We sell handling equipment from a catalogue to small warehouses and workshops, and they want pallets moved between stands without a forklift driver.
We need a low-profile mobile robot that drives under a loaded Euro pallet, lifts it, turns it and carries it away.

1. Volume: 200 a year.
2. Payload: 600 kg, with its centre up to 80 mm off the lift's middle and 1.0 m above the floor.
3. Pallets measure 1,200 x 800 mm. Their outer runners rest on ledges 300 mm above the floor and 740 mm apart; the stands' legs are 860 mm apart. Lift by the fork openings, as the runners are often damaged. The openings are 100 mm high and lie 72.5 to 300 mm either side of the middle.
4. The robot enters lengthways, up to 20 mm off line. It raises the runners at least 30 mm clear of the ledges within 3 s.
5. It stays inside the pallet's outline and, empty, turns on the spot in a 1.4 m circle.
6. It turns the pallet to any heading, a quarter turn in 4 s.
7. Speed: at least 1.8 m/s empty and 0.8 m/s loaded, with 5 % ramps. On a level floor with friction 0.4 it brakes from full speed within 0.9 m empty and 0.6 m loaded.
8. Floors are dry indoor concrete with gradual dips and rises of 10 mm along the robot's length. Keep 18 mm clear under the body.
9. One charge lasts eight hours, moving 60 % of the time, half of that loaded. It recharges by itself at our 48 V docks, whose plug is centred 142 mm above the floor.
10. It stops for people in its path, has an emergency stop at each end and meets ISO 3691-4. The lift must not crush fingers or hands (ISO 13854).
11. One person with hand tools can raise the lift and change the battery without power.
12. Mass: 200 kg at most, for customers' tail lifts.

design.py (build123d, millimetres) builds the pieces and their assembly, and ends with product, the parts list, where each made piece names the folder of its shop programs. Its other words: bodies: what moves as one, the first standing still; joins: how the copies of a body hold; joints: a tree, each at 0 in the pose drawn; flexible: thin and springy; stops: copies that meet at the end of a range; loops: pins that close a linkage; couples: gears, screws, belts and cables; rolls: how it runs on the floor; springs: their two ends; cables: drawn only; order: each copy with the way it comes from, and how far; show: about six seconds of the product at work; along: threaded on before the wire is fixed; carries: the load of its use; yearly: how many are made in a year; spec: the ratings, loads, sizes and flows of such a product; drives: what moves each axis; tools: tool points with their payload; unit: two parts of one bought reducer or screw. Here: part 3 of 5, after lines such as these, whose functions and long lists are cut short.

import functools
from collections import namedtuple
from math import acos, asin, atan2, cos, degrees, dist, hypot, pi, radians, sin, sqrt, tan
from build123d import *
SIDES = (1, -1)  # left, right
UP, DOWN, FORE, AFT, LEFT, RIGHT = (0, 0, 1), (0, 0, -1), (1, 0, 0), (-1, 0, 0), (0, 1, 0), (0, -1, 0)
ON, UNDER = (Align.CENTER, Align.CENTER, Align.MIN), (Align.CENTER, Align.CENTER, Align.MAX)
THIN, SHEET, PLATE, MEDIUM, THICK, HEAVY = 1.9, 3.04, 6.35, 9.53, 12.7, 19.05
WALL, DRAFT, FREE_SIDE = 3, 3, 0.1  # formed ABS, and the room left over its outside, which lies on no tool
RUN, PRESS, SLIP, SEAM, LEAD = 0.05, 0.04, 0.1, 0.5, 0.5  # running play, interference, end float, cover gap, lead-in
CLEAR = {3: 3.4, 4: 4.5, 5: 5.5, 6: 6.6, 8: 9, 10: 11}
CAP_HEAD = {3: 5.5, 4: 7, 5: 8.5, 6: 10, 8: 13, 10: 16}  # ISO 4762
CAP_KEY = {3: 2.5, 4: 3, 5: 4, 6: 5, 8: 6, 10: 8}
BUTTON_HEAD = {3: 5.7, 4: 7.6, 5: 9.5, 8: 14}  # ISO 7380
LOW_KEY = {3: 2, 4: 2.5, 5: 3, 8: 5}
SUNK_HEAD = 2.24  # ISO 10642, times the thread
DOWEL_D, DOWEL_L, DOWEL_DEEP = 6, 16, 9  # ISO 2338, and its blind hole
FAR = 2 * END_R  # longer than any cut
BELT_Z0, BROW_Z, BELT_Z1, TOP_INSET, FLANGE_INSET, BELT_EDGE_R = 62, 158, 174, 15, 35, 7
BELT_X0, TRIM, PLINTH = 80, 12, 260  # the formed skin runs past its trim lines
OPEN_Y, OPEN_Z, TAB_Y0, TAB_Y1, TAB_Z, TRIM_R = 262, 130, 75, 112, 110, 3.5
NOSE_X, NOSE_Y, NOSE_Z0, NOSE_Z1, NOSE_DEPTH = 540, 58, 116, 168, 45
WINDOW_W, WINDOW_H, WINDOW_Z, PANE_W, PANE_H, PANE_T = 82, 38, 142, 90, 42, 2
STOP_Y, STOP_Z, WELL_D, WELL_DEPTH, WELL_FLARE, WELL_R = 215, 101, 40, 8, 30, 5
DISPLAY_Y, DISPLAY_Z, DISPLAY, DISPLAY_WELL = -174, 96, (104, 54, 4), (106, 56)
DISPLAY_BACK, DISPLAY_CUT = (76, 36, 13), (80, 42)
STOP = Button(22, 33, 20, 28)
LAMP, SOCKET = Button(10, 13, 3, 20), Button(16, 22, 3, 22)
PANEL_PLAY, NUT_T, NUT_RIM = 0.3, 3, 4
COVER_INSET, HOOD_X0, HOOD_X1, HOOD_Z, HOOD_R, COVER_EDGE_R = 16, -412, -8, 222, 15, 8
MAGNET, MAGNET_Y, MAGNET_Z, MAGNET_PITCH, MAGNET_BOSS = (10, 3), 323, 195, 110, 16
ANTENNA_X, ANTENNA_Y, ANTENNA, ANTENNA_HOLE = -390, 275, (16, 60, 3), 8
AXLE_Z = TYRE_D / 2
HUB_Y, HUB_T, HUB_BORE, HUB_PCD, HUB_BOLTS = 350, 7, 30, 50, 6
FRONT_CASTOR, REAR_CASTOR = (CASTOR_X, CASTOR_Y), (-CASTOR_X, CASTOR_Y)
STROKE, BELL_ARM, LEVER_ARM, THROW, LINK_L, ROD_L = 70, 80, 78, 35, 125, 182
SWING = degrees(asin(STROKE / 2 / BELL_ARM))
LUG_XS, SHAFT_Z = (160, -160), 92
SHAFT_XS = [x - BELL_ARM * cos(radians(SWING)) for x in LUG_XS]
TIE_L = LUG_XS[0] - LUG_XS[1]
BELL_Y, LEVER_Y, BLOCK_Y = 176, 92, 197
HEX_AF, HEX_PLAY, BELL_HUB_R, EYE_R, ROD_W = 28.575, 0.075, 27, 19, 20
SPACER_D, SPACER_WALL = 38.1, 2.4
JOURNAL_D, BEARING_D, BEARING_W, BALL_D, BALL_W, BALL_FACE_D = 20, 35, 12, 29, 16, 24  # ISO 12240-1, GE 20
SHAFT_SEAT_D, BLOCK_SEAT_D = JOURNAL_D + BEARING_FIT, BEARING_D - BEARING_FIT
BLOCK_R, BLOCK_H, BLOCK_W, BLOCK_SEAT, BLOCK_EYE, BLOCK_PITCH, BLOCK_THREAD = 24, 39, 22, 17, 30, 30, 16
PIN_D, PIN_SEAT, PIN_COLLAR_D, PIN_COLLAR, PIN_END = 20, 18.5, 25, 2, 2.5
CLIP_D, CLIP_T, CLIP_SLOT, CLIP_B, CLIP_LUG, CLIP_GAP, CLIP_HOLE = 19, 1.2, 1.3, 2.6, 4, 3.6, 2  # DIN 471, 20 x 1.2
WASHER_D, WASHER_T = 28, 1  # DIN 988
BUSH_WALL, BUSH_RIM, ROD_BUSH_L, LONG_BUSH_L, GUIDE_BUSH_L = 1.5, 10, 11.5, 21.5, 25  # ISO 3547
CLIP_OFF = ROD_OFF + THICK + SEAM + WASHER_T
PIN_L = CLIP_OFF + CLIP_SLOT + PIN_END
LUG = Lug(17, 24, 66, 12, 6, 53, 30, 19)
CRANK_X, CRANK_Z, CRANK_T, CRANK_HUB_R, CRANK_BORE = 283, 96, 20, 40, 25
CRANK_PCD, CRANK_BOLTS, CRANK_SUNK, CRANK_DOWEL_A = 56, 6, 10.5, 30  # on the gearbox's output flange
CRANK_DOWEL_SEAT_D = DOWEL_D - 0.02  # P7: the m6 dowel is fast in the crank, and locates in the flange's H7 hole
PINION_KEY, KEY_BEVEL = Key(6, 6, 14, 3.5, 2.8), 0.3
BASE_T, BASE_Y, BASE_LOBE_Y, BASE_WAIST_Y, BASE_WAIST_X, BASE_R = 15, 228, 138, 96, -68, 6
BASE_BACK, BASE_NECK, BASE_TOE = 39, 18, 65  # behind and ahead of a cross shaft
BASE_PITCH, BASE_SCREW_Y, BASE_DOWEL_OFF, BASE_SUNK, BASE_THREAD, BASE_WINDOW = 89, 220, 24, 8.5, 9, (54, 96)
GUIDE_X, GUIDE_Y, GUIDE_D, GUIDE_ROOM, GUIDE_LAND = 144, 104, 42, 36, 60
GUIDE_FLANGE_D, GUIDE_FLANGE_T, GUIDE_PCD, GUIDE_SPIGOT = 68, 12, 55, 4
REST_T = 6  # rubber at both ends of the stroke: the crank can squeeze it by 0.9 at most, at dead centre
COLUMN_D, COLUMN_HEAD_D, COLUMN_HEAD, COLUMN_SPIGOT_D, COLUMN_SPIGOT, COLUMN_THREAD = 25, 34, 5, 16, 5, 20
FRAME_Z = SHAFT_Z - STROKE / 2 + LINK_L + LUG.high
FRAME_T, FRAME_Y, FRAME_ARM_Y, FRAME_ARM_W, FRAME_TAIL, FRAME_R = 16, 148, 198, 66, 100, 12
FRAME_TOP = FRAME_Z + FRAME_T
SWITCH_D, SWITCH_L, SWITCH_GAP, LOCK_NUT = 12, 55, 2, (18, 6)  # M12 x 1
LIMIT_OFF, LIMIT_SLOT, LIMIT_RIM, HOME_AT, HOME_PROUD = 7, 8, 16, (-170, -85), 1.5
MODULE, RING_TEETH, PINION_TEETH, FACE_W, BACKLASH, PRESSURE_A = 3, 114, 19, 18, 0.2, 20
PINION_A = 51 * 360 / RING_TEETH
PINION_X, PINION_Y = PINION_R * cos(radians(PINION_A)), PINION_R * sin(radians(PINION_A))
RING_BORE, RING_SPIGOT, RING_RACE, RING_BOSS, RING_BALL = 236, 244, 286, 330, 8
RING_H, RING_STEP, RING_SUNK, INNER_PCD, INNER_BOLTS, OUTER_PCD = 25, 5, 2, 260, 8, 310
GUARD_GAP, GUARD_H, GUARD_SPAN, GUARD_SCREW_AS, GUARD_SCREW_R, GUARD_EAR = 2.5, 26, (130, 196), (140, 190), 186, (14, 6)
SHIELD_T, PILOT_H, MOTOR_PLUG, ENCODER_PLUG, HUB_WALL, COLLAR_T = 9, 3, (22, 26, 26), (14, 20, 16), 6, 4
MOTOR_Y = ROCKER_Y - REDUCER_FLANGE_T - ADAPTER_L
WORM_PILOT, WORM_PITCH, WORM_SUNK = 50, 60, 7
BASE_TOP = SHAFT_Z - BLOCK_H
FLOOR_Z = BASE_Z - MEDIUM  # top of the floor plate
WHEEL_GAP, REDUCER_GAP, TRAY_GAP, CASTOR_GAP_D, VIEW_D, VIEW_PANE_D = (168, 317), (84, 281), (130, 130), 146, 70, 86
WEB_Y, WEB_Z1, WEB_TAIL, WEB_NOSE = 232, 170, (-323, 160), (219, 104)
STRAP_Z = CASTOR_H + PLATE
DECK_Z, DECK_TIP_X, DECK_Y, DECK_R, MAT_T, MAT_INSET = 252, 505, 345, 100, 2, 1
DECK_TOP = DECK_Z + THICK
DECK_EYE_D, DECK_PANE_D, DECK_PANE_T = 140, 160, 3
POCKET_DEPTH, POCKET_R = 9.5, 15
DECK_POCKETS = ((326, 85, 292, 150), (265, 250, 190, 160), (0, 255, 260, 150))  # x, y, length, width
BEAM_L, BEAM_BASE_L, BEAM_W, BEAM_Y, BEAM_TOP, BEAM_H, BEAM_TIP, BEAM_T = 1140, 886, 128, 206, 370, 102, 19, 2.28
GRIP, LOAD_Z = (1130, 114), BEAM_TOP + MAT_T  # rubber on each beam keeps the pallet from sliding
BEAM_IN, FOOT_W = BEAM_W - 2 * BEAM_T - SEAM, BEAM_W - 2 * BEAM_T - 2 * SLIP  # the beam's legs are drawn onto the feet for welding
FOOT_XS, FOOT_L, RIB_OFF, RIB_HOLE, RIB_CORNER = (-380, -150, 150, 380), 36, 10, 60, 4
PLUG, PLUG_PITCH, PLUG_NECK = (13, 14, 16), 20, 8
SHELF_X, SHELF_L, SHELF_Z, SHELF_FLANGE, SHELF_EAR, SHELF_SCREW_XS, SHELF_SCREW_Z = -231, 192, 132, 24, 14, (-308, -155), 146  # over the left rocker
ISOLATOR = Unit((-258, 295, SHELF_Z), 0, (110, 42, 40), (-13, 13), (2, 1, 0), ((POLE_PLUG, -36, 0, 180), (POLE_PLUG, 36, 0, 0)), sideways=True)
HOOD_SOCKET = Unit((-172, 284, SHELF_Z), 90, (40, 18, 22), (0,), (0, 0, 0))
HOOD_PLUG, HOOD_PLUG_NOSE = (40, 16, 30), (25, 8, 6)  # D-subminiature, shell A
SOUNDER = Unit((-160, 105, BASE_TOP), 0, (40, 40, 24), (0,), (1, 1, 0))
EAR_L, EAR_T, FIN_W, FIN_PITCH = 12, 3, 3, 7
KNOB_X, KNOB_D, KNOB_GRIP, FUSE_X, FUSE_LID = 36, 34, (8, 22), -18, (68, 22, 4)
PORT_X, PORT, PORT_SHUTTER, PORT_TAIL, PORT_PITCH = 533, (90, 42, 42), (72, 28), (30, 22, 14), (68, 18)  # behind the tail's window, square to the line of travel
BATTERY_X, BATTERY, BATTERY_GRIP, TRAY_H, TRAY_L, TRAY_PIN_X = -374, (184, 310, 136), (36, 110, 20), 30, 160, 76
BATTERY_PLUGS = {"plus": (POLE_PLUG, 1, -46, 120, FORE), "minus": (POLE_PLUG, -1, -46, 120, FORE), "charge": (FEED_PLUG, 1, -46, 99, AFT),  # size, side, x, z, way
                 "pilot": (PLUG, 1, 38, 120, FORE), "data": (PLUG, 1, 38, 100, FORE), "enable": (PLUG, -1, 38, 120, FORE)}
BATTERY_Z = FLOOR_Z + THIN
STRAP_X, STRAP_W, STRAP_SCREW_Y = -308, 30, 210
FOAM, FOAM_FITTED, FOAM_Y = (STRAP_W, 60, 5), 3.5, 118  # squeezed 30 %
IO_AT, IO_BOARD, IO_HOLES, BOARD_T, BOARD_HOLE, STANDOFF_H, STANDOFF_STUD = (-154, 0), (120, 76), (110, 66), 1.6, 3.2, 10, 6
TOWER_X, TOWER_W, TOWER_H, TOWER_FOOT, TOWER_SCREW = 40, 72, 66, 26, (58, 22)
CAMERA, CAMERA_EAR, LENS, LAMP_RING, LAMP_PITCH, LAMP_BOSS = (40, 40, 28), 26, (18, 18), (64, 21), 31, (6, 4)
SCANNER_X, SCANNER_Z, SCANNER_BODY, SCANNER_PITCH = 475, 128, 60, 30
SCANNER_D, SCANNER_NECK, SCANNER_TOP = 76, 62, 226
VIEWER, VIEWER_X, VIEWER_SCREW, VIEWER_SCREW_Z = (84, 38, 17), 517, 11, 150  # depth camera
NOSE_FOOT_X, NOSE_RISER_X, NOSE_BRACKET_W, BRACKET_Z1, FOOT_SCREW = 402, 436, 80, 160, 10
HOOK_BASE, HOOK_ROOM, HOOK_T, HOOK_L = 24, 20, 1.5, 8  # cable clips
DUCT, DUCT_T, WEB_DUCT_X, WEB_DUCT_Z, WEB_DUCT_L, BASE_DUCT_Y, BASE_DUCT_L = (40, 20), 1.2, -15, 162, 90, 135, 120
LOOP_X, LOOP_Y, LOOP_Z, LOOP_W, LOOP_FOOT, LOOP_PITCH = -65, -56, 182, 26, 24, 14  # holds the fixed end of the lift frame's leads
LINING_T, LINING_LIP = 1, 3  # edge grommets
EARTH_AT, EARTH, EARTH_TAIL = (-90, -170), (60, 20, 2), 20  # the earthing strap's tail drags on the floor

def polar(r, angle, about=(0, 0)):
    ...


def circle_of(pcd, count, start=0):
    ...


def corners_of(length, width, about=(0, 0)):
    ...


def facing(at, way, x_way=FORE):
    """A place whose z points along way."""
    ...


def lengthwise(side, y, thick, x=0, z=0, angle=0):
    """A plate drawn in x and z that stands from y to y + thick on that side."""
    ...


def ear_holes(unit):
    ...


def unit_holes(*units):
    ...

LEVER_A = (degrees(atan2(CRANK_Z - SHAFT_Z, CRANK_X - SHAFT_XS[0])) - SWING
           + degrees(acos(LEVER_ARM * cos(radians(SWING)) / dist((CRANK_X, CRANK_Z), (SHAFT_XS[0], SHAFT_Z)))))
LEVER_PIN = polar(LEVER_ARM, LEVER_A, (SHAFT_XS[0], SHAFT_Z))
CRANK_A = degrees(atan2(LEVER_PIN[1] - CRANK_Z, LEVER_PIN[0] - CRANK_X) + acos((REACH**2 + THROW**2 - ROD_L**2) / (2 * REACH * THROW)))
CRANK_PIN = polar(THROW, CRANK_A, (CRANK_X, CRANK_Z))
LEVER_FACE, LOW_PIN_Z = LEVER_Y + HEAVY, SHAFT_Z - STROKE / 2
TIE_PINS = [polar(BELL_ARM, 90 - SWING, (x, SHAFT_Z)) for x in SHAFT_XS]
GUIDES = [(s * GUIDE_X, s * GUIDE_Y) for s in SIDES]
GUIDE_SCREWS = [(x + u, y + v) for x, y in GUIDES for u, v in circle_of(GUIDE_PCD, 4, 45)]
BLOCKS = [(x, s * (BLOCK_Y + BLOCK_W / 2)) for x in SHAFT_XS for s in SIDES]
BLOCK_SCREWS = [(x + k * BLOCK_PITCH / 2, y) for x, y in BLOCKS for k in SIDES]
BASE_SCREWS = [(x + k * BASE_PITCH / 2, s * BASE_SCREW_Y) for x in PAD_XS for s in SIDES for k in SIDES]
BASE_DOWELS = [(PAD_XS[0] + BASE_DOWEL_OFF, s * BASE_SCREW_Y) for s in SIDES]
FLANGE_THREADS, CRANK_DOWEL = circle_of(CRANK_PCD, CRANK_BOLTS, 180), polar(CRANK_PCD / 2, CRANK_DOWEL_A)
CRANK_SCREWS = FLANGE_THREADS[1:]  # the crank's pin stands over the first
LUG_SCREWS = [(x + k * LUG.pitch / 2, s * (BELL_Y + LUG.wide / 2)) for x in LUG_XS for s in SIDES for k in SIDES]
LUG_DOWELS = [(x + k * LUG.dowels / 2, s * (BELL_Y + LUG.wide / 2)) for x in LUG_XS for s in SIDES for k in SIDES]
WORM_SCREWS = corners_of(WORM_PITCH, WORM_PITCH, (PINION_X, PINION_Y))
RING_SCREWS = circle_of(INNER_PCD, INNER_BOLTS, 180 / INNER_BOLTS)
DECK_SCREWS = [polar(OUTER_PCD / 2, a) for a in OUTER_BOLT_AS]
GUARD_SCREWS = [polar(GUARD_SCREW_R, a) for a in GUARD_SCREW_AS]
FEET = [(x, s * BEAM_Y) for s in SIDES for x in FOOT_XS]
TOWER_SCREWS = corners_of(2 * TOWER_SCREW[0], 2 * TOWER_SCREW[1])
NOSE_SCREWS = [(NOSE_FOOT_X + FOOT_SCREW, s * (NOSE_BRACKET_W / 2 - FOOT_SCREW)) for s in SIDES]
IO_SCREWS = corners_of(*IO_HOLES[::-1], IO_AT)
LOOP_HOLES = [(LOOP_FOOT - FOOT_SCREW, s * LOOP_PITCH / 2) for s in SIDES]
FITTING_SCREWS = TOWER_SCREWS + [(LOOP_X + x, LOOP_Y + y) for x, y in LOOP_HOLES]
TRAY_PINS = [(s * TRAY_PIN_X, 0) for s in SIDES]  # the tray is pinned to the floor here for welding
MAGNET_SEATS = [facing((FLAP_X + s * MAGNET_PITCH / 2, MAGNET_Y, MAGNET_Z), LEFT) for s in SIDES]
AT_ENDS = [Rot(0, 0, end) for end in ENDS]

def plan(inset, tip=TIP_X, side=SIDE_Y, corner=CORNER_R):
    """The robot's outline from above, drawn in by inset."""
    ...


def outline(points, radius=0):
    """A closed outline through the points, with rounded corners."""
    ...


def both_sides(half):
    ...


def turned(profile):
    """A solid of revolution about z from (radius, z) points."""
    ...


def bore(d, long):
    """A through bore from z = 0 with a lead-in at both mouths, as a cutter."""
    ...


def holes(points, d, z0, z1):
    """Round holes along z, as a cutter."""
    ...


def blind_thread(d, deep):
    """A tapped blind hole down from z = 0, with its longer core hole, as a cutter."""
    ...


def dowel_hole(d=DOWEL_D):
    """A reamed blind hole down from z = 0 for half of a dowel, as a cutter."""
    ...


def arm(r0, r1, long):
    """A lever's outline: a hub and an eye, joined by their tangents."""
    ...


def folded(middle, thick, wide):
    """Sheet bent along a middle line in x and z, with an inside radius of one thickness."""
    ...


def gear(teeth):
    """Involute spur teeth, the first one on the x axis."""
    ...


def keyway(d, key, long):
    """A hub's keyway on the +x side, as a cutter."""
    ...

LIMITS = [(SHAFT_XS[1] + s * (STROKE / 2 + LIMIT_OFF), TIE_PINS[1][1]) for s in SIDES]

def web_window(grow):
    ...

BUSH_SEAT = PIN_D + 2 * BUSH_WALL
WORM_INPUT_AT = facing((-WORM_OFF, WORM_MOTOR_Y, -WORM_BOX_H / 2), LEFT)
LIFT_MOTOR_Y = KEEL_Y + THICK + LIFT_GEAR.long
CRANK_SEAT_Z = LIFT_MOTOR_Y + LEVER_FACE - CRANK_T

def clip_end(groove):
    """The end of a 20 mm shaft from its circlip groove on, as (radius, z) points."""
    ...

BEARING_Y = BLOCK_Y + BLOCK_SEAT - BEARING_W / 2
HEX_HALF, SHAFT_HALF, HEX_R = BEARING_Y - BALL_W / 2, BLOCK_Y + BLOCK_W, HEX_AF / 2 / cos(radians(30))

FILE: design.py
SHAFT_END = [(SHAFT_SEAT_D / 2 - 2 * LEAD, SHAFT_HALF), (SHAFT_SEAT_D / 2, SHAFT_HALF - 2 * LEAD), (SHAFT_SEAT_D / 2, HEX_HALF), (BALL_FACE_D / 2, HEX_HALF),
             (HEX_R + SLIP, HEX_HALF - HEX_R - SLIP + BALL_FACE_D / 2)]  # the cone leads the levers onto the hexagon
SPACERS = {"short": (-BELL_Y, -LEVER_FACE), "long": (-LEVER_Y, BELL_Y), "rear": (-BELL_Y, BELL_Y)}  # the levers' faces, in y
LEVER_HEX_A = 60 - SWING  # the drive lever sits one flat further round than the bell cranks


def base_outline():
    """A cross member under each shaft, cut away for the links and the wheel motors, and a lobe under each guide."""
    front, rear = ([(x - BASE_BACK, BASE_Y), (x + BASE_TOE, BASE_Y), (x + BASE_TOE, BLOCK_Y), (x + BASE_NECK, BLOCK_Y)] for x in SHAFT_XS)
    left = [*rear, (rear[-1][0], BASE_LOBE_Y), (BASE_WAIST_X, BASE_LOBE_Y), (BASE_WAIST_X, BASE_WAIST_Y), (front[0][0], BASE_WAIST_Y), *front]
    neck, nose = front[-1][0], GUIDE_X + GUIDE_FLANGE_D / 2
    lobe = [(neck, BASE_LOBE_Y), (nose, BASE_LOBE_Y), (nose, GUIDE_Y - GUIDE_FLANGE_D / 2), (neck, 0)]
    return outline([*left, *lobe, *((x, -y) for x, y in reversed(left))], BASE_R)


BASE_THREADS = [*FITTING_SCREWS, *IO_SCREWS, *((x, y) for x, y, _ in unit_holes(SOUNDER))]


def make_lift_base():
    """One machined plate sets both cross shafts and both guides."""
    with BuildPart() as p:
        with BuildSketch():
            add(base_outline())
            Circle(VIEW_D / 2, mode=Mode.SUBTRACT)
            with Locations(IO_AT):
                RectangleRounded(*BASE_WINDOW, TRIM, mode=Mode.SUBTRACT)
        extrude(amount=BASE_T)
        for points, d in ((GUIDES, GUIDE_D), (BLOCKS + BASE_DOWELS, DOWEL_D)):
            add([Pos(at) * bore(d, BASE_T) for at in points], mode=Mode.SUBTRACT)
        add(holes(GUIDE_SCREWS, 5, 0, BASE_T), mode=Mode.SUBTRACT)
        add(holes(BLOCK_SCREWS + BASE_SCREWS, CLEAR[8], 0, BASE_T), mode=Mode.SUBTRACT)
        add(holes(BLOCK_SCREWS, CAP_HEAD[8] + 1, 0, BASE_SUNK), mode=Mode.SUBTRACT)
        add([Pos(x, y, BASE_T) * blind_thread(3, BASE_THREAD) for x, y in BASE_THREADS], mode=Mode.SUBTRACT)
    return p.part


def make_cross_shaft():
    with BuildPart() as p:
        with BuildSketch():
            RegularPolygon(HEX_R, 6)
        extrude(amount=SHAFT_HALF, both=True)
        add(turned([(0, SHAFT_HALF), *SHAFT_END, *((r, -z) for r, z in reversed(SHAFT_END)), (0, -SHAFT_HALF)]), mode=Mode.INTERSECT)
    return p.part


def make_spacer(y0, y1):
    with BuildPart() as p:
        with BuildSketch():
            Circle(SPACER_D / 2)
            Circle(SPACER_D / 2 - SPACER_WALL, mode=Mode.SUBTRACT)
        extrude(amount=y1 - y0)
    return p.part


def hex_lever(long, angles):
    with BuildPart() as p:
        with BuildSketch() as s:
            for angle in angles:
                add(arm(BELL_HUB_R, EYE_R, long), rotation=angle)
            if len(angles) > 1:
                fillet(s.vertices().sort_by_distance((BELL_HUB_R, BELL_HUB_R, 0))[0], TRIM)
            RegularPolygon((HEX_AF + HEX_PLAY) / 2, 6, major_radius=False, mode=Mode.SUBTRACT)
        extrude(amount=HEAVY)
        for angle in angles:
            add(Pos(polar(long, angle)) * bore(PIN_D, HEAVY), mode=Mode.SUBTRACT)
        with Locations(facing((0, 0, HEAVY / 2), RIGHT)):
            Cylinder(6 / 2, BELL_HUB_R + 1, align=ON, mode=Mode.SUBTRACT)
    return p.part


def make_bell_crank():
    return hex_lever(BELL_ARM, (0, 90))


def make_drive_lever():
    return hex_lever(LEVER_ARM, (LEVER_A - LEVER_HEX_A,))


def make_crank():
    with BuildPart() as p:
        extrude(Rot(0, 0, 180) * arm(CRANK_HUB_R, EYE_R, THROW), CRANK_T)
        add(bore(CRANK_BORE, CRANK_T), mode=Mode.SUBTRACT)
        add(Pos(-THROW, 0) * bore(PIN_D, CRANK_T), mode=Mode.SUBTRACT)
        with Locations([(x, y, CRANK_T) for x, y in CRANK_SCREWS]):
            CounterBoreHole(CLEAR[10] / 2, (CAP_HEAD[10] + 1) / 2, CRANK_SUNK)
        add(facing((*CRANK_DOWEL, 0), DOWN) * dowel_hole(CRANK_DOWEL_SEAT_D), mode=Mode.SUBTRACT)
    return p.part


def rod(long):
    with BuildPart() as p:
        with BuildSketch() as s:
            Rectangle(long, ROD_W, align=(Align.MIN, Align.CENTER))
            Circle(EYE_R)
            with Locations(Location((long, 0), 180)):
                Circle(EYE_R)
            fillet(s.vertices(), ROD_W)
        extrude(amount=THICK)
        for x in (0, long):
            add(Pos(x, 0) * bore(BUSH_SEAT, THICK), mode=Mode.SUBTRACT)
    return p.part


def make_lift_link():
    return rod(LINK_L)


def make_tie_rod():
    return rod(TIE_L)


def make_connecting_rod():
    return rod(ROD_L)


def make_link_pin():
    seat = (PIN_D + PRESS) / 2
    with BuildPart() as p:
        Cylinder(PIN_COLLAR_D / 2, PIN_COLLAR, align=ON)
        add(turned([(0, -PIN_SEAT), (seat - LEAD, -PIN_SEAT), (seat, 2 * LEAD - PIN_SEAT), (seat, 0), (0, 0)]))
        add(turned([(0, PIN_COLLAR), ((PIN_D - RUN) / 2, PIN_COLLAR), *clip_end(CLIP_OFF)]))
        fillet([e for e in p.edges().filter_by(GeomType.CIRCLE).filter_by_position(Axis.Z, -SLIP, PIN_COLLAR + SLIP) if e.radius < seat + SLIP], LEAD)
    return p.part


def block_outline():
    with BuildSketch() as s:
        Rectangle(2 * BLOCK_R, BLOCK_H, align=(Align.CENTER, Align.MAX))
        Circle(BLOCK_R)
    return s.sketch

def make_bearing_block():
    """The bearing goes in from the inboard side, z = BLOCK_W, and stops on a shoulder."""
    foot = facing((0, -BLOCK_H, BLOCK_W / 2), RIGHT)
    with BuildPart() as p:
        extrude(block_outline(), BLOCK_W)
        with Locations((0, 0, BLOCK_W)):
            CounterBoreHole(BLOCK_EYE / 2, BLOCK_SEAT_D / 2, BLOCK_SEAT)
            Cone(BLOCK_SEAT_D / 2, BLOCK_SEAT_D / 2 + LEAD, LEAD, align=UNDER, mode=Mode.SUBTRACT)
        add([foot * Pos(s * BLOCK_PITCH / 2, 0) * blind_thread(8, BLOCK_THREAD) for s in SIDES], mode=Mode.SUBTRACT)
        add(foot * dowel_hole(), mode=Mode.SUBTRACT)
    return p.part


def make_bearing_outer_ring():
    with BuildPart() as p:
        with BuildSketch(Plane.XZ) as s:
            Rectangle(BEARING_D / 2, BEARING_W, align=(Align.MIN, Align.CENTER))
            chamfer(s.vertices().group_by(Axis.X)[-1], LEAD)
            Circle((BALL_D + RUN) / 2, mode=Mode.SUBTRACT)
        revolve(axis=Axis.Z)
    return p.part


def make_bearing_inner_ring():
    with BuildPart() as p:
        Sphere(BALL_D / 2)
        Box(BALL_D + 1, BALL_D + 1, BALL_W, mode=Mode.INTERSECT)
        add(Pos(0, 0, -BALL_W / 2) * bore(JOURNAL_D, BALL_W), mode=Mode.SUBTRACT)
    return p.part


def lug_outline():
    with BuildSketch() as s:
        Rectangle(2 * LUG.r, LUG.high, align=(Align.CENTER, Align.MAX))
        with Locations((0, -LUG.high)):
            Rectangle(LUG.foot, LUG.foot_h, align=(Align.CENTER, Align.MIN))
        fillet([v for v in s.vertices() if abs(abs(v.X) - LUG.r) < SLIP and v.Y < -1], LUG.fillet)
        Circle(LUG.r)
    return s.sketch


def make_frame_lug():
    foot = facing((0, -LUG.high, LUG.wide / 2), RIGHT)
    with BuildPart() as p:
        extrude(lug_outline(), LUG.wide)
        add(bore(PIN_D, LUG.wide), mode=Mode.SUBTRACT)
        add(foot * holes(circle_of(LUG.pitch, 2), 6, -LUG.high, 0), mode=Mode.SUBTRACT)
        add([foot * Pos(s * LUG.dowels / 2, 0) * dowel_hole() for s in SIDES], mode=Mode.SUBTRACT)
    return p.part


GUIDE_H = FRAME_Z - REST_T - BASE_TOP
GUIDE_SEAT = COLUMN_D + 2 * BUSH_WALL
COLUMN_L = 2 * REST_T + GUIDE_LAND + STROKE  # the pad on its head meets the housing's shoulder at full stroke


def make_guide_housing():
    r, flange = (GUIDE_D - RUN) / 2, GUIDE_FLANGE_D / 2
    with BuildPart() as p:
        add(turned([(0, -GUIDE_SPIGOT), (r - LEAD, -GUIDE_SPIGOT), (r, LEAD - GUIDE_SPIGOT), (r, 0), (flange, 0), (flange, GUIDE_FLANGE_T),
                    (GUIDE_D / 2, GUIDE_FLANGE_T), (GUIDE_D / 2, GUIDE_H), (0, GUIDE_H)]))
        add(holes([(0, 0)], GUIDE_ROOM, -GUIDE_SPIGOT, GUIDE_H - GUIDE_LAND), mode=Mode.SUBTRACT)
        add(bore(GUIDE_SEAT, GUIDE_H), mode=Mode.SUBTRACT)
        add(holes(circle_of(GUIDE_PCD, 4, 45), CLEAR[5], 0, GUIDE_FLANGE_T), mode=Mode.SUBTRACT)
    return p.part


def make_guide_column():
    r, spigot, head = (COLUMN_D - RUN) / 2, (COLUMN_SPIGOT_D - RUN) / 2, COLUMN_HEAD_D / 2
    with BuildPart() as p:
        add(turned([(0, COLUMN_SPIGOT), (spigot - LEAD, COLUMN_SPIGOT), (spigot, COLUMN_SPIGOT - LEAD), (spigot, 0), (r - LEAD, 0), (r, -LEAD), (r, -COLUMN_L),
                    (head, -COLUMN_L), (head, -COLUMN_L - COLUMN_HEAD), (0, -COLUMN_L - COLUMN_HEAD)]))
        fillet(p.edges().filter_by(GeomType.CIRCLE).group_by(Axis.Z)[1].sort_by(SortBy.RADIUS)[0], LEAD)
        add(Pos(0, 0, COLUMN_SPIGOT) * blind_thread(8, COLUMN_THREAD), mode=Mode.SUBTRACT)
    return p.part


def make_rest_pad():
    return turned([(GUIDE_SEAT / 2, 0), (GUIDE_D / 2, 0), (GUIDE_D / 2, REST_T), (GUIDE_SEAT / 2, REST_T)])


def make_stop_pad():
    inner = COLUMN_D / 2 + LEAD
    return turned([(inner, 0), (COLUMN_HEAD_D / 2, 0), (COLUMN_HEAD_D / 2, REST_T), (inner, REST_T)])


def frame_outline():
    inner, outer, tail = LUG_XS[0] - FRAME_ARM_W / 2, LUG_XS[0] + FRAME_ARM_W / 2, FRAME_TAIL / 2
    left = both_sides([(outer, FRAME_ARM_Y), (inner, FRAME_ARM_Y), (inner, FRAME_Y)])
    gearbox = [(-outer, PINION_Y + tail), (PINION_X - tail, PINION_Y + tail), (PINION_X - tail, PINION_Y - tail), (-outer, PINION_Y - tail)]
    return outline([*left, *gearbox, *((-x, -y) for x, y in left)], FRAME_R)


def make_lift_frame():
    with BuildPart() as p:
        extrude(frame_outline(), FRAME_T)
        add(bore(RING_SPIGOT, FRAME_T), mode=Mode.SUBTRACT)
        add(Pos(PINION_X, PINION_Y) * bore(WORM_PILOT, FRAME_T), mode=Mode.SUBTRACT)
        add(holes(RING_SCREWS, 8, 0, FRAME_T), mode=Mode.SUBTRACT)
        add(holes(LUG_SCREWS + WORM_SCREWS, CLEAR[6], 0, FRAME_T), mode=Mode.SUBTRACT)
        add(holes(WORM_SCREWS, CAP_HEAD[6] + 1, FRAME_T - WORM_SUNK, FRAME_T), mode=Mode.SUBTRACT)
        add(holes(GUIDES, CLEAR[8], 0, FRAME_T), mode=Mode.SUBTRACT)
        add(holes(GUIDES, COLUMN_SPIGOT_D, 0, COLUMN_SPIGOT + 1), mode=Mode.SUBTRACT)
        with Locations(GUIDES):
            Cone(COLUMN_SPIGOT_D / 2 + LEAD, COLUMN_SPIGOT_D / 2, LEAD, align=ON, mode=Mode.SUBTRACT)
        add(holes(GUARD_SCREWS, 4, 0, FRAME_T), mode=Mode.SUBTRACT)
        add([Pos(at) * bore(DOWEL_D, FRAME_T) for at in LUG_DOWELS], mode=Mode.SUBTRACT)
        add(holes([HOME_AT], SWITCH_D, 0, FRAME_T), mode=Mode.SUBTRACT)
    return p.part


def make_flanged_bush(d, long):
    r = d / 2 + BUSH_WALL
    return turned([((d + BUSH_RIM) / 2, BUSH_WALL), ((d + BUSH_RIM) / 2, 0), (r, 0), (r, BUSH_WALL - long + LEAD), (r - LEAD / 2, BUSH_WALL - long),
                   (d / 2, BUSH_WALL - long), (d / 2, BUSH_WALL - LEAD), (d / 2 + LEAD, BUSH_WALL)])


def make_guide_bush():
    r = GUIDE_SEAT / 2
    return turned([(COLUMN_D / 2, 0), (r - LEAD / 2, 0), (r, LEAD), (r, GUIDE_BUSH_L), (COLUMN_D / 2, GUIDE_BUSH_L)])


def make_pin_washer():
    inner = (PIN_D + RUN) / 2
    return turned([(inner, 0), (WASHER_D / 2, 0), (WASHER_D / 2, WASHER_T), (inner, WASHER_T)])


def make_dowel():
    with BuildPart() as p:
        Cylinder(DOWEL_D / 2, DOWEL_L, align=ON)
        chamfer(p.edges().filter_by(GeomType.CIRCLE), 0.1 * DOWEL_D)
    return p.part


def make_circlip():
    inner, across = CLIP_D / 2, (CLIP_GAP + CLIP_LUG) / 2
    with BuildPart() as p:
        with BuildSketch():
            with Locations((0, 0.2 * CLIP_B)):
                Circle(inner + 0.8 * CLIP_B)
            with Locations([(s * across, -0.6 * inner) for s in SIDES]):
                Rectangle(CLIP_LUG, CLIP_D, align=(Align.CENTER, Align.MAX))
            Circle(inner + CLIP_LUG, mode=Mode.INTERSECT)
            Circle(inner, mode=Mode.SUBTRACT)
            Rectangle(CLIP_GAP, CLIP_D, align=(Align.CENTER, Align.MAX), mode=Mode.SUBTRACT)
            with Locations([(s * across, -sqrt((inner + CLIP_LUG / 2)**2 - across**2)) for s in SIDES]):
                Circle(CLIP_HOLE / 2, mode=Mode.SUBTRACT)
        extrude(amount=CLIP_T)
    return p.part


# ---------------------------------------------------------------- deck

OUTER_H = DECK_Z + RING_SUNK - FRAME_TOP


def race(play):
    r, z = RING_RACE / 2 + play, (RING_STEP + RING_H) / 2
    return [(r, z - RING_BALL / 2), (r + RING_BALL / 2, z), (r, z + RING_BALL / 2)]


def make_slewing_inner_ring():
    with BuildPart() as p:
        spigot = (RING_SPIGOT - 2 * SLIP) / 2
        add(turned([(RING_BORE / 2, -COLLAR_T), (spigot - LEAD, -COLLAR_T), (spigot, LEAD - COLLAR_T), (spigot, 0), (RING_RACE / 2, 0), *race(0),
                    (RING_RACE / 2, RING_H), (RING_BORE / 2, RING_H)]))
        with Locations([(x, y, RING_H) for x, y in RING_SCREWS]):
            CounterBoreHole(CLEAR[8] / 2, (CAP_HEAD[8] + 1) / 2, 8 + 1)
    return p.part


def make_slewing_gear_ring():
    with BuildPart() as p:
        extrude(Plane.XY.offset(RING_STEP) * gear(RING_TEETH), FACE_W, dir=UP)
        add(turned([(0, RING_STEP), (RING_BOSS / 2 - SLIP, RING_STEP), (RING_BOSS / 2 - SLIP, OUTER_H - LEAD), (RING_BOSS / 2 - SLIP - LEAD, OUTER_H), (0, OUTER_H)]))
        add(turned([(0, 0), (RING_RACE / 2 + SLIP, 0), *race(SLIP), (RING_RACE / 2 + SLIP, OUTER_H), (0, OUTER_H)]), mode=Mode.SUBTRACT)
        add(holes(DECK_SCREWS, 8, RING_STEP, OUTER_H), mode=Mode.SUBTRACT)
    return p.part


def make_pinion():
    with BuildPart() as p:
        extrude(gear(PINION_TEETH), FACE_W, dir=UP)
        add(bore(PIN_D, FACE_W), mode=Mode.SUBTRACT)
        add(keyway(PIN_D, PINION_KEY, FACE_W), mode=Mode.SUBTRACT)
    return p.part


def make_gear_guard():
    """A wall round the pinion, with wings along the ring that keep fingers from the mesh."""
    ring, pinion = (MODULE * (teeth / 2 + 1) + GUARD_GAP for teeth in (RING_TEETH, PINION_TEETH))
    with BuildPart() as p:
        with BuildSketch() as wall:
            Circle(ring + WALL)
            add(outline([(0, 0), *(polar(FAR, a) for a in GUARD_SPAN)]), mode=Mode.INTERSECT)
            with Locations((PINION_X, PINION_Y)):
                Circle(pinion + WALL)
                Circle(pinion, mode=Mode.SUBTRACT)
            Circle(ring, mode=Mode.SUBTRACT)
            fillet(wall.vertices(), 1)
        extrude(amount=GUARD_H)
        with BuildSketch():
            with Locations([Location(polar(GUARD_SCREW_R - GUARD_EAR[0] / 2, a), a) for a in GUARD_SCREW_AS]):
                SlotCenterToCenter(GUARD_EAR[0], GUARD_EAR[0])
            Circle(ring, mode=Mode.SUBTRACT)
        extrude(amount=GUARD_EAR[1])
        add(holes(GUARD_SCREWS, CLEAR[4], 0, GUARD_EAR[1]), mode=Mode.SUBTRACT)
    return p.part


def deck_outline(inset=0):
    return plan(inset, DECK_TIP_X, DECK_Y, DECK_R)


POCKETS = sorted({(i * x, j * y, long, wide) for x, y, long, wide in DECK_POCKETS for i in SIDES for j in SIDES})


def make_deck_plate():
    with BuildPart() as p:
        extrude(deck_outline(), THICK)
        with BuildSketch():
            for x, y, long, wide in POCKETS:
                with Locations((x, y)):
                    RectangleRounded(long, wide, POCKET_R)
        extrude(amount=POCKET_DEPTH, mode=Mode.SUBTRACT)
        add(holes([(0, 0)], RING_BOSS, 0, RING_SUNK), mode=Mode.SUBTRACT)
        with Locations((0, 0, THICK)):
            CounterBoreHole(DECK_EYE_D / 2, (DECK_PANE_D + 1) / 2, DECK_PANE_T)
        with Locations([(x, y, THICK) for x, y in DECK_SCREWS]):
            CounterSinkHole(CLEAR[8] / 2, SUNK_HEAD * 8 / 2, counter_sink_angle=90)
        with Locations([facing((x, y, 0), DOWN) for x, y in FEET]):
            CounterSinkHole(CLEAR[8] / 2, SUNK_HEAD * 8 / 2, counter_sink_angle=90)
        add(holes([HOME_AT], 10, 0, THICK), mode=Mode.SUBTRACT)
    return p.part


def make_deck_mat():
    with BuildPart() as p:
        with BuildSketch():
            add(deck_outline(MAT_INSET))
            Circle(DECK_PANE_D / 2 + 2, mode=Mode.SUBTRACT)
            with Locations(DECK_SCREWS):
                Circle(SUNK_HEAD * 8 / 2 + 1, mode=Mode.SUBTRACT)
            with Locations(FEET):
                RectangleRounded(FOOT_L + 3, FOOT_W + 3, 1, mode=Mode.SUBTRACT)
        extrude(amount=MAT_T)
    return p.part


def make_deck_window():
    with BuildPart() as p:
        Cylinder(DECK_PANE_D / 2, DECK_PANE_T, align=ON)
    return p.part


# The beam is drawn with its length along y and its top at z = 0.
BEAM_LINE = both_sides([((BEAM_T - BEAM_W) / 2, -BEAM_H), ((BEAM_T - BEAM_W) / 2, -BEAM_T / 2)])
BEAM_SIDE = [(BEAM_BASE_L / 2, -BEAM_H), (BEAM_L / 2, -BEAM_TIP), (BEAM_L / 2, 0)]
BEAM_SLOPE = degrees(atan2(BEAM_H - BEAM_TIP, (BEAM_L - BEAM_BASE_L) / 2))
BEAM_KNEE = (-BEAM_T / 2, -BEAM_TIP + BEAM_T / 2 * tan(radians(45 - BEAM_SLOPE / 2)))
BEAM_END_LINE = [polar(dist(*BEAM_SIDE[:2]), 180 + BEAM_SLOPE, BEAM_KNEE), BEAM_KNEE, (-BEAM_T / 2, -BEAM_T - SLIP)]
RIB_H = BEAM_TOP - BEAM_T - DECK_TOP - MEDIUM


def beam_room(high):
    """The beam's inside section, down from the underside of its top."""
    return outline(both_sides([(BEAM_IN / 2, -high), (BEAM_IN / 2, -RIB_CORNER), (BEAM_IN / 2 - RIB_CORNER, 0)]))


def make_pallet_beam():
    with BuildPart() as p:
        add(folded(BEAM_LINE, BEAM_T, BEAM_L))
        extrude(Plane.YZ * outline(both_sides(BEAM_SIDE)), BEAM_W, both=True, mode=Mode.INTERSECT)
    return p.part


def make_grip_strip():
    with BuildPart() as p:
        with BuildSketch():
            RectangleRounded(*GRIP, TRIM_R)
        extrude(amount=MAT_T)
    return p.part


def make_beam_end():
    with BuildPart() as p:
        add(folded(BEAM_END_LINE, BEAM_T, BEAM_IN))
        chamfer(p.edges().filter_by(Axis.X).group_by(Axis.Z)[-1], RIB_CORNER)
    return p.part


def make_beam_rib():
    with BuildPart() as p:
        extrude(beam_room(RIB_H), BEAM_T)
        add(holes([(0, -RIB_H / 2)], RIB_HOLE, 0, BEAM_T), mode=Mode.SUBTRACT)
    return p.part


def make_beam_foot():
    with BuildPart() as p:
        Box(FOOT_L, FOOT_W, MEDIUM, align=ON)
        add(holes([(0, 0)], 8, 0, MEDIUM), mode=Mode.SUBTRACT)
    return p.part


# ---------------------------------------------------------------- brackets and electrics

TRAY_LINE = both_sides([(-BATTERY[0] / 2 - SEAM - THIN / 2, TRAY_H), (-BATTERY[0] / 2 - SEAM - THIN / 2, THIN / 2)])
STRAP_LEG, STRAP_H = BATTERY[1] / 2 + SEAM + SHEET / 2, BATTERY_Z + BATTERY[2] + FOAM_FITTED - STRAP_Z
STRAP_LINE = both_sides([(-STRAP_SCREW_Y - TRIM, SHEET / 2), (-STRAP_LEG, SHEET / 2), (-STRAP_LEG, STRAP_H + SHEET / 2)])
TOWER_LINE = both_sides([(-TOWER_X - TOWER_FOOT, SHEET / 2), (-TOWER_X, SHEET / 2), (-TOWER_X, TOWER_H - SHEET / 2)])
LOOP_LINE = [(LOOP_FOOT, SHEET / 2), (SHEET / 2, SHEET / 2), (SHEET / 2, LOOP_Z + LOOP_W / 2 - BASE_TOP)]
NOSE_LINE = [(NOSE_FOOT_X, FLOOR_Z + SHEET / 2), (NOSE_RISER_X, FLOOR_Z + SHEET / 2), (NOSE_RISER_X, SCANNER_Z - SHEET / 2),
             (VIEWER_X - SHEET / 2, SCANNER_Z - SHEET / 2), (VIEWER_X - SHEET / 2, BRACKET_Z1)]
SHELF_LINE = [(WEB_Y + PLATE + SHEET / 2, SHELF_Z + SHELF_FLANGE), (WEB_Y + PLATE + SHEET / 2, SHELF_Z - SHEET / 2),
              (MAGNET_Y - SHEET / 2, SHELF_Z - SHEET / 2), (MAGNET_Y - SHEET / 2, MAGNET_Z + MAGNET_BOSS / 2)]  # its x runs outboard, its y aft
SHELF_EDGE, SHELF_EARS = MAGNET_Y - 2 * SHEET - SEAM, [SHELF_X - seat.position.X for seat in MAGNET_SEATS]
SHELF_THREADS = [(y, SHELF_X - x) for x, y, _ in unit_holes(ISOLATOR, HOOD_SOCKET)]
SHELF_SEATS = [facing((WEB_Y + PLATE + SHEET, SHELF_X - x, SHELF_SCREW_Z), FORE, UP) for x in SHELF_SCREW_XS]
VIEWER_SEATS = [facing((VIEWER_X - SHEET, s * VIEWER_SCREW, VIEWER_SCREW_Z), AFT, UP) for s in SIDES]
SCANNER_SCREWS = corners_of(SCANNER_PITCH, SCANNER_PITCH, (SCANNER_X, 0))


def make_battery_tray():
    with BuildPart() as p:
        add(folded(TRAY_LINE, THIN, TRAY_L))
        add(holes(TRAY_PINS, DOWEL_D, 0, THIN), mode=Mode.SUBTRACT)
    return p.part


def make_battery_strap():
    with BuildPart() as p:
        add(folded(STRAP_LINE, SHEET, STRAP_W))
        add(holes([(s * STRAP_SCREW_Y, 0) for s in SIDES], CLEAR[6], 0, SHEET), mode=Mode.SUBTRACT)
    return p.part


def make_strap_pad():
    with BuildPart() as p:
        Box(*FOAM, align=UNDER)
    return p.part


def make_camera_tower():
    with BuildPart() as p:
        add(folded(TOWER_LINE, SHEET, TOWER_W))
        add(holes(TOWER_SCREWS, CLEAR[3], 0, SHEET), mode=Mode.SUBTRACT)
        add(holes(circle_of(2 * CAMERA_EAR, 4, 45), 3, TOWER_H - SHEET, TOWER_H), mode=Mode.SUBTRACT)
    return p.part


def make_cable_bracket():
    with BuildPart() as p:
        add(folded(LOOP_LINE, SHEET, LOOP_W))
        add(holes(LOOP_HOLES, CLEAR[3], 0, SHEET), mode=Mode.SUBTRACT)
    return p.part


def make_power_shelf():
    """Carries the isolator and the hood's socket; its outer flange is cut down to two ears for the flap's magnets."""
    with BuildPart() as p:
        add(folded(SHELF_LINE, SHEET, SHELF_L))
        with BuildSketch():
            with Locations((SHELF_EDGE, 0)):
                Rectangle(TRIM, SHELF_L, align=(Align.MIN, Align.CENTER))
            with Locations([(SHELF_EDGE, y) for y in SHELF_EARS]):
                Rectangle(TRIM, SHELF_EAR, align=(Align.MIN, Align.CENTER), mode=Mode.SUBTRACT)
        extrude(amount=HOOD_Z, mode=Mode.SUBTRACT)
        add(holes(SHELF_THREADS, 3, SHELF_Z - SHEET, SHELF_Z), mode=Mode.SUBTRACT)
        with Locations(SHELF_SEATS):
            Cylinder(CLEAR[5] / 2, SHEET, align=UNDER, mode=Mode.SUBTRACT)
    return p.part


def make_scanner_bracket():
    with BuildPart() as p:
        add(folded(NOSE_LINE, SHEET, NOSE_BRACKET_W))
        add(holes(NOSE_SCREWS, CLEAR[3], FLOOR_Z, FLOOR_Z + SHEET), mode=Mode.SUBTRACT)
        with Locations(VIEWER_SEATS):
            Cylinder(CLEAR[4] / 2, SHEET, align=UNDER, mode=Mode.SUBTRACT)
        add(holes(SCANNER_SCREWS, CLEAR[4], SCANNER_Z - SHEET, SCANNER_Z), mode=Mode.SUBTRACT)
    return p.part


def make_scanner():
    shoulder, deck, top = BELT_Z1 - 2 * WALL - SCANNER_Z, BELT_Z1 + WALL + 1 - SCANNER_Z, SCANNER_TOP - SCANNER_Z
    with BuildPart() as p:
        with BuildSketch():
            RectangleRounded(SCANNER_BODY, SCANNER_BODY, HUB_WALL)
        extrude(amount=shoulder)
        add(turned([(0, shoulder), (SCANNER_D / 2, shoulder), (SCANNER_D / 2, deck), (SCANNER_NECK / 2, deck + 2), (SCANNER_D / 2, top - TRIM), (SCANNER_D / 2, top), (0, top)]))
        fillet(p.edges().group_by(Axis.Z)[-1], WALL)
        add(holes(corners_of(SCANNER_PITCH, SCANNER_PITCH), 4, 0, 2 * 4), mode=Mode.SUBTRACT)
    return p.part


VIEWER_HOLES = [(s * VIEWER_SCREW, VIEWER_SCREW_Z - WINDOW_Z) for s in SIDES]


def make_depth_camera():
    with BuildPart() as p:
        with BuildSketch():
            RectangleRounded(*VIEWER[:2], WALL)
        extrude(amount=VIEWER[2])
        add(holes(VIEWER_HOLES, 4, 0, 2 * 4), mode=Mode.SUBTRACT)
        add(holes([(k * VIEWER[0] / 3, 0) for k in (-1, 0, 1)], LENS[0], VIEWER[2] - 1, VIEWER[2]), mode=Mode.SUBTRACT)
    return p.part


def make_display():
    with BuildPart() as p:
        for (wide, high, deep), way in ((DISPLAY, 1), (DISPLAY_BACK, -1)):
            with BuildSketch():
                RectangleRounded(wide, high, WALL)
            extrude(amount=way * deep)
        with Locations((0, 0, DISPLAY[2])):
            Box(DISPLAY[0] - 2 * COLLAR_T, DISPLAY[1] - 2 * COLLAR_T, SEAM, align=UNDER, mode=Mode.SUBTRACT)
    return p.part


CAMERA_EARS = circle_of(2 * CAMERA_EAR, 2)
LAMP_HOLES = circle_of(LAMP_PITCH, 2)
LAMP_Z = CAMERA[2] + LAMP_BOSS[1]


def make_code_camera():
    with BuildPart() as p:
        with BuildSketch():
            RectangleRounded(*CAMERA[:2], WALL)
        extrude(amount=CAMERA[2])
        with BuildSketch():
            SlotCenterToCenter(2 * CAMERA_EAR, EAR_L)
        extrude(amount=EAR_T)
        add(holes([(0, 0)], LENS[0], CAMERA[2], CAMERA[2] + LENS[1]))
        add(holes(LAMP_HOLES, LAMP_BOSS[0], CAMERA[2], LAMP_Z))
        add(holes(LAMP_HOLES, 3, LAMP_Z - 2 * 3, LAMP_Z), mode=Mode.SUBTRACT)
        add(holes(CAMERA_EARS, CLEAR[3], 0, EAR_T), mode=Mode.SUBTRACT)
    return p.part


def make_cable_clip():
    with BuildPart() as p:
        with BuildSketch(Plane.YZ):
            with Locations((0, HOOK_T + HOOK_ROOM / 2)):
                RectangleRounded(HOOK_ROOM + 2 * HOOK_T, HOOK_ROOM + 2 * HOOK_T, 2 * HOOK_T)
                RectangleRounded(HOOK_ROOM, HOOK_ROOM, HOOK_T, mode=Mode.SUBTRACT)
                Rectangle(HOOK_ROOM, HOOK_T, align=(Align.MIN, Align.MAX), mode=Mode.SUBTRACT)
        extrude(amount=HOOK_L / 2, both=True)
        Box(HOOK_BASE, HOOK_BASE, HOOK_T, align=ON)
    return p.part


def make_duct(long):
    """Trough and lid as one tube along x"""
    with BuildPart() as p:
        Box(long, *DUCT)
        Box(long, DUCT[0] - 2 * DUCT_T, DUCT[1] - 2 * DUCT_T, mode=Mode.SUBTRACT)
    return p.part


def make_web_grommet():
    with BuildPart() as p:
        extrude(web_window(LINING_LIP), PLATE / 2 + LINING_T, both=True)
        extrude(web_window(LINING_LIP), PLATE / 2, both=True, mode=Mode.SUBTRACT)
        extrude(web_window(0), PLATE / 2, both=True)
        extrude(web_window(-LINING_T), PLATE, both=True, mode=Mode.SUBTRACT)
    return p.part


def make_lamp_ring():
    with BuildPart() as p:
        Cylinder(LAMP_RING[0] / 2, BOARD_T, align=ON)
        Cylinder(LAMP_RING[1] / 2, BOARD_T, align=ON, mode=Mode.SUBTRACT)
        add(holes(LAMP_HOLES, BOARD_HOLE, 0, BOARD_T), mode=Mode.SUBTRACT)
    return p.part


def make_io_board():
    with BuildPart() as p:
        Box(*IO_BOARD, BOARD_T, align=ON)
        add(holes(corners_of(*IO_HOLES), BOARD_HOLE, 0, BOARD_T), mode=Mode.SUBTRACT)
    return p.part


def socket_face(unit):
    _, wide, high = unit.size
    return facing((0, -wide / 2, high / 2), RIGHT) if unit.sideways else Pos(0, 0, high)


def plug_places(unit):
    """The signal sockets of a case, row by row."""
    columns, rows, y = unit.grid
    return [socket_face(unit) * Pos((i - (columns - 1) / 2) * PLUG_PITCH, y + (j - (rows - 1) / 2) * PLUG_PITCH) for j in range(rows) for i in range(columns)]


def power_places(unit):
    return [(size, socket_face(unit) * Pos(x, y) * Rot(0, 0, turn)) for size, x, y, turn in unit.power]


def battery_place(name):
    """The battery's sockets lie on its two ends, so that its flat top passes under the deck."""
    size, side, x, z, way = BATTERY_PLUGS[name]
    return size, facing((x, side * BATTERY[1] / 2, z), (0, side, 0), way)


def keyed_plug(size):
    """A socket with its plug in it; a power plug's lead leaves along x."""
    long, wide, high = size
    with BuildPart() as p:
        Box(min(long, wide), wide, high, align=ON)
        if long > wide:
            with Locations((0, 0, PLUG_NECK)):
                Box(long - wide / 2, wide, high - PLUG_NECK, align=(Align.MIN, Align.CENTER, Align.MIN))
        chamfer(p.edges().filter_by(Axis.Z).group_by(Axis.X)[0], 2)
    return p.part


def make_cased_unit(unit):
    long, wide, high = unit.size
    with BuildPart() as p:
        with BuildSketch():
            RectangleRounded(long, wide, WALL)
        extrude(amount=high)
        with Locations([(0, s * wide / 2, z) for s in SIDES for z in range(TRIM, high - FIN_W, FIN_PITCH)]):
            Box(long - TRIM, FIN_W, FIN_W, mode=Mode.SUBTRACT)
        Box(long + 2 * EAR_L, 2 * max(unit.ears) + EAR_L, EAR_T, align=ON)
        add(holes(ear_holes(unit), CLEAR[3], 0, EAR_T), mode=Mode.SUBTRACT)
        add([place * keyed_plug(PLUG) for place in plug_places(unit)] + [place * keyed_plug(size) for size, place in power_places(unit)])
    return p.part


def make_fused_isolator():
    high = ISOLATOR.size[2]
    with BuildPart() as p:
        add(make_cased_unit(ISOLATOR))
        with Locations((KNOB_X, 0, high)):
            Cylinder(KNOB_D / 2, HUB_WALL, align=ON)
            Box(KNOB_GRIP[0], KNOB_D - COLLAR_T, KNOB_GRIP[1], align=ON)
        with Locations((FUSE_X, 0, high)):
            Box(*FUSE_LID, align=ON)
    return p.part


def hood_plug_nose(play):
    """The D-shaped shell that keys the plug, down from z = 0."""
    long, wide, deep = HOOD_PLUG_NOSE
    with BuildPart() as p:
        extrude(outline(both_sides([(long / 2 + play - wide * tan(radians(10)), -wide / 2 - play), (long / 2 + play, wide / 2 + play)]), 2), -deep - play)
    return p.part


def make_hood_socket():
    long, wide, high = HOOD_SOCKET.size
    with BuildPart() as p:
        with BuildSketch():
            RectangleRounded(long, wide, WALL)
        extrude(amount=high)
        Box(long + 2 * EAR_L, EAR_L, EAR_T, align=ON)
        add(holes(ear_holes(HOOD_SOCKET), CLEAR[3], 0, EAR_T), mode=Mode.SUBTRACT)
        add(Pos(0, 0, high) * hood_plug_nose(RUN), mode=Mode.SUBTRACT)
    return p.part


def make_hood_plug():
    """Its two spring latches are left off"""
    with BuildPart() as p:
        Box(*HOOD_PLUG, align=ON)
        chamfer(p.edges().filter_by(Axis.Y).group_by(Axis.Z)[-1], PLUG_NECK)
        add(hood_plug_nose(0))
    return p.part


def make_battery():
    with BuildPart() as p:
        Box(*BATTERY, align=ON)
        fillet(p.edges(), COLLAR_T)
        with Locations((-BATTERY_GRIP[0] / 2, 0, BATTERY[2])):
            Box(*BATTERY_GRIP, align=UNDER, mode=Mode.SUBTRACT)
            Box(TRIM, BATTERY_GRIP[1], COLLAR_T, align=UNDER)
        add([place * keyed_plug(size) for size, place in map(battery_place, BATTERY_PLUGS)])
    return p.part


def make_charging_port():
    with BuildPart() as p:
        for (wide, high, deep), way in ((PORT, 1), (PORT_TAIL, -1)):
            with BuildSketch():
                RectangleRounded(wide, high, WELL_R)
            extrude(amount=way * deep)
        with BuildSketch(Plane.XY.offset(PORT[2])):  # the gap round the shutter, which the dock's plug pushes open
            Rectangle(PORT_SHUTTER[0] + 4 * SEAM, PORT_SHUTTER[1] + 4 * SEAM)
            Rectangle(*PORT_SHUTTER, mode=Mode.SUBTRACT)
        extrude(amount=-WALL / 2, mode=Mode.SUBTRACT)
        add(holes(corners_of(*PORT_PITCH), 5, 0, 2 * 5), mode=Mode.SUBTRACT)
    return p.part


def make_push_button(b):
    with BuildPart() as p:
        Cylinder(b.head / 2, b.high, align=ON)
        chamfer(p.edges().group_by(Axis.Z)[-1], b.high / 2)
        Cylinder(b.d / 2, b.deep, align=UNDER)
        add(turned([(0.3 * b.d, b.high), (0.3 * b.d, 0), (0.38 * b.d, 0), (0.38 * b.d, b.high)]), mode=Mode.SUBTRACT)
    return p.part


def make_stop_button():
    with BuildPart() as p:
        add(holes([(0, 0)], STOP.head, STOP.high / 2, STOP.high))
        fillet(p.edges().group_by(Axis.Z)[-1], HUB_WALL)
        add(holes([(0, 0)], STOP.d, -STOP.deep, STOP.high / 2))
        Cylinder(STOP.d / 2 + WALL, COLLAR_T, align=ON)
    return p.part


def make_service_socket():
    with BuildPart() as p:
        with BuildSketch():
            RectangleRounded(SOCKET.head, SOCKET.head, 2)
        extrude(amount=SOCKET.high)
        Cylinder(SOCKET.d / 2, SOCKET.deep, align=UNDER)
        with Locations((0, 0, SOCKET.high)):
            Box(12, 5, 10, align=UNDER, mode=Mode.SUBTRACT)  # USB A
    return p.part


def make_nut(d, flats, high):
    with BuildPart() as p:
        with BuildSketch():
            RegularPolygon(flats / 2, 6, major_radius=False)
            Circle(d / 2, mode=Mode.SUBTRACT)
        extrude(amount=high)
    return p.part


def make_inductive_switch():
    with BuildPart() as p:
        Cylinder(SWITCH_D / 2, SWITCH_L, align=UNDER)
        chamfer(p.edges().filter_by(GeomType.CIRCLE), LEAD)
    return p.part


def make_antenna():
    with BuildPart() as p:
        with BuildSketch():
            SlotOverall(ANTENNA[1], ANTENNA[0], rotation=90)
        extrude(amount=ANTENNA[2])
        chamfer(p.edges().group_by(Axis.Z)[-1], 1)
    return p.part


def make_earthing_strap():
    long, wide, thick = EARTH
    lying = SHEET - FLOOR_Z + thick / 2
    with BuildPart() as p:
        add(folded([(TRIM, -thick / 2), (-TRIM, -thick / 2), (-long, lying), (-long - EARTH_TAIL, lying)], thick, wide))
        add(holes([(0, 0)], CLEAR[3], -thick, 0), mode=Mode.SUBTRACT)
    return p.part

def make_standoff():
    with BuildPart() as p:
        add(make_nut(3, CAP_HEAD[3], STANDOFF_H))
        add(holes([(0, 0)], 3, -STANDOFF_STUD, WALL))
    return p.part


# ---------------------------------------------------------------- screws

def socket_screw(d, long, head, key):
    """A screw from its head's (radius, z) points, with a hexagon socket."""
    top = head[-1][1]
    with BuildPart() as p:
        add(turned([(0, -long), (0.4 * d, -long), (d / 2, 0.1 * d - long), *head, (0, top)]))
        with BuildSketch(Plane.XY.offset(top)):
            RegularPolygon(key / 2, 6, major_radius=False)
        extrude(amount=-0.4 * d, mode=Mode.SUBTRACT)
    return p.part


def make_cap_screw(d, long):
    r = CAP_HEAD[d] / 2
    return socket_screw(d, long, [(d / 2, 0), (r, 0), (r, 0.9 * d), (0.9 * r, d)], CAP_KEY[d])


def make_button_screw(d, long):
    r = BUTTON_HEAD[d] / 2
    return socket_screw(d, long, [(d / 2, 0), (r, 0), (r, 0.1 * d), (0.8 * r, 0.35 * d), (0.45 * r, 0.55 * d)], LOW_KEY[d])


def make_sunk_screw(d, long):
    r = SUNK_HEAD * d / 2
    return socket_screw(d, long, [(d / 2, d / 2 - r), (r, 0)], LOW_KEY[d])


def make_set_screw(d, long):
    return socket_screw(d, long, [(d / 2, 0)], d / 2)


def make_tapping_screw(d, long):
    return socket_screw(d, long, [(d / 2, 0), (d, 0), (d, 0.4 * d), (0.6 * d, 0.7 * d)], 0.7 * d)


# ---------------------------------------------------------------- places

OVER = Rot(180, 0, 0)
TAIL = AT_ENDS[1]
WHEEL_MOTORS = [facing((0, s * MOTOR_Y, AXLE_Z), (0, s, 0), AFT) for s in SIDES]
WHEELS = [facing((0, s * HUB_Y, AXLE_Z), (0, s, 0)) for s in SIDES]
LIFT_MOTOR = facing((CRANK_X, LIFT_MOTOR_Y, CRANK_Z), RIGHT, UP)
LIFT_OUTPUT = facing((CRANK_X, LIFT_MOTOR_Y, CRANK_Z), RIGHT) * Rot(0, 0, CRANK_A + 180)
BIG_MOTORS = [*WHEEL_MOTORS, LIFT_MOTOR]
TURN_GEAR = Pos(PINION_X, PINION_Y, FRAME_Z)
TURN_MOTOR, TURN_OUTPUT = TURN_GEAR * WORM_INPUT_AT, TURN_GEAR * Rot(0, 0, PINION_A)
CASTORS = [Pos(x, s * y) for x, y in (FRONT_CASTOR, REAR_CASTOR) for s in SIDES]
BELLS = [lengthwise(s, BELL_Y, HEAVY, x, SHAFT_Z, -SWING) for x in SHAFT_XS for s in SIDES]
LEVER = lengthwise(-1, LEVER_Y, HEAVY, SHAFT_XS[0], SHAFT_Z, LEVER_HEX_A)
CRANK = LIFT_OUTPUT * Pos(0, 0, CRANK_SEAT_Z)
PINS = [*(facing((x, s * BELL_Y, z), (0, -s, 0)) for z in (LOW_PIN_Z, LOW_PIN_Z + LINK_L) for x in LUG_XS for s in SIDES),
        *(facing((x, s * (BELL_Y + HEAVY), z), (0, s, 0)) for x, z in TIE_PINS for s in SIDES),
        *(facing((x, -LEVER_FACE, z), RIGHT) for x, z in (LEVER_PIN, CRANK_PIN))]
BEARINGS = [facing((x, s * BEARING_Y, SHAFT_Z), (0, s, 0)) for x in SHAFT_XS for s in SIDES]
CAMERAS = [Pos(0, 0, BASE_TOP + TOWER_H) * Rot(0, 0, 45), Pos(0, 0, BASE_TOP + TOWER_H - SHEET) * OVER * Rot(0, 0, 45)]
VIEWER_AT = facing((VIEWER_X, 0, WINDOW_Z), FORE, LEFT)
PANE_AT = facing((NOSE_X - WALL - PANE_T, 0, WINDOW_Z), FORE, LEFT)
SWITCHES = [*(facing((x, -BELL_Y - HEAVY - PIN_L - SWITCH_GAP, z), LEFT) for x, z in LIMITS), Pos(*HOME_AT, DECK_Z - HOME_PROUD - SWITCH_GAP)]
BEFORE, BEHIND, BEHIND_CURVE = Pos(0, 0, FREE_SIDE), Pos(0, 0, -WALL - NUT_T), Pos(0, 0, -WALL - NUT_T - 2 * SLIP)
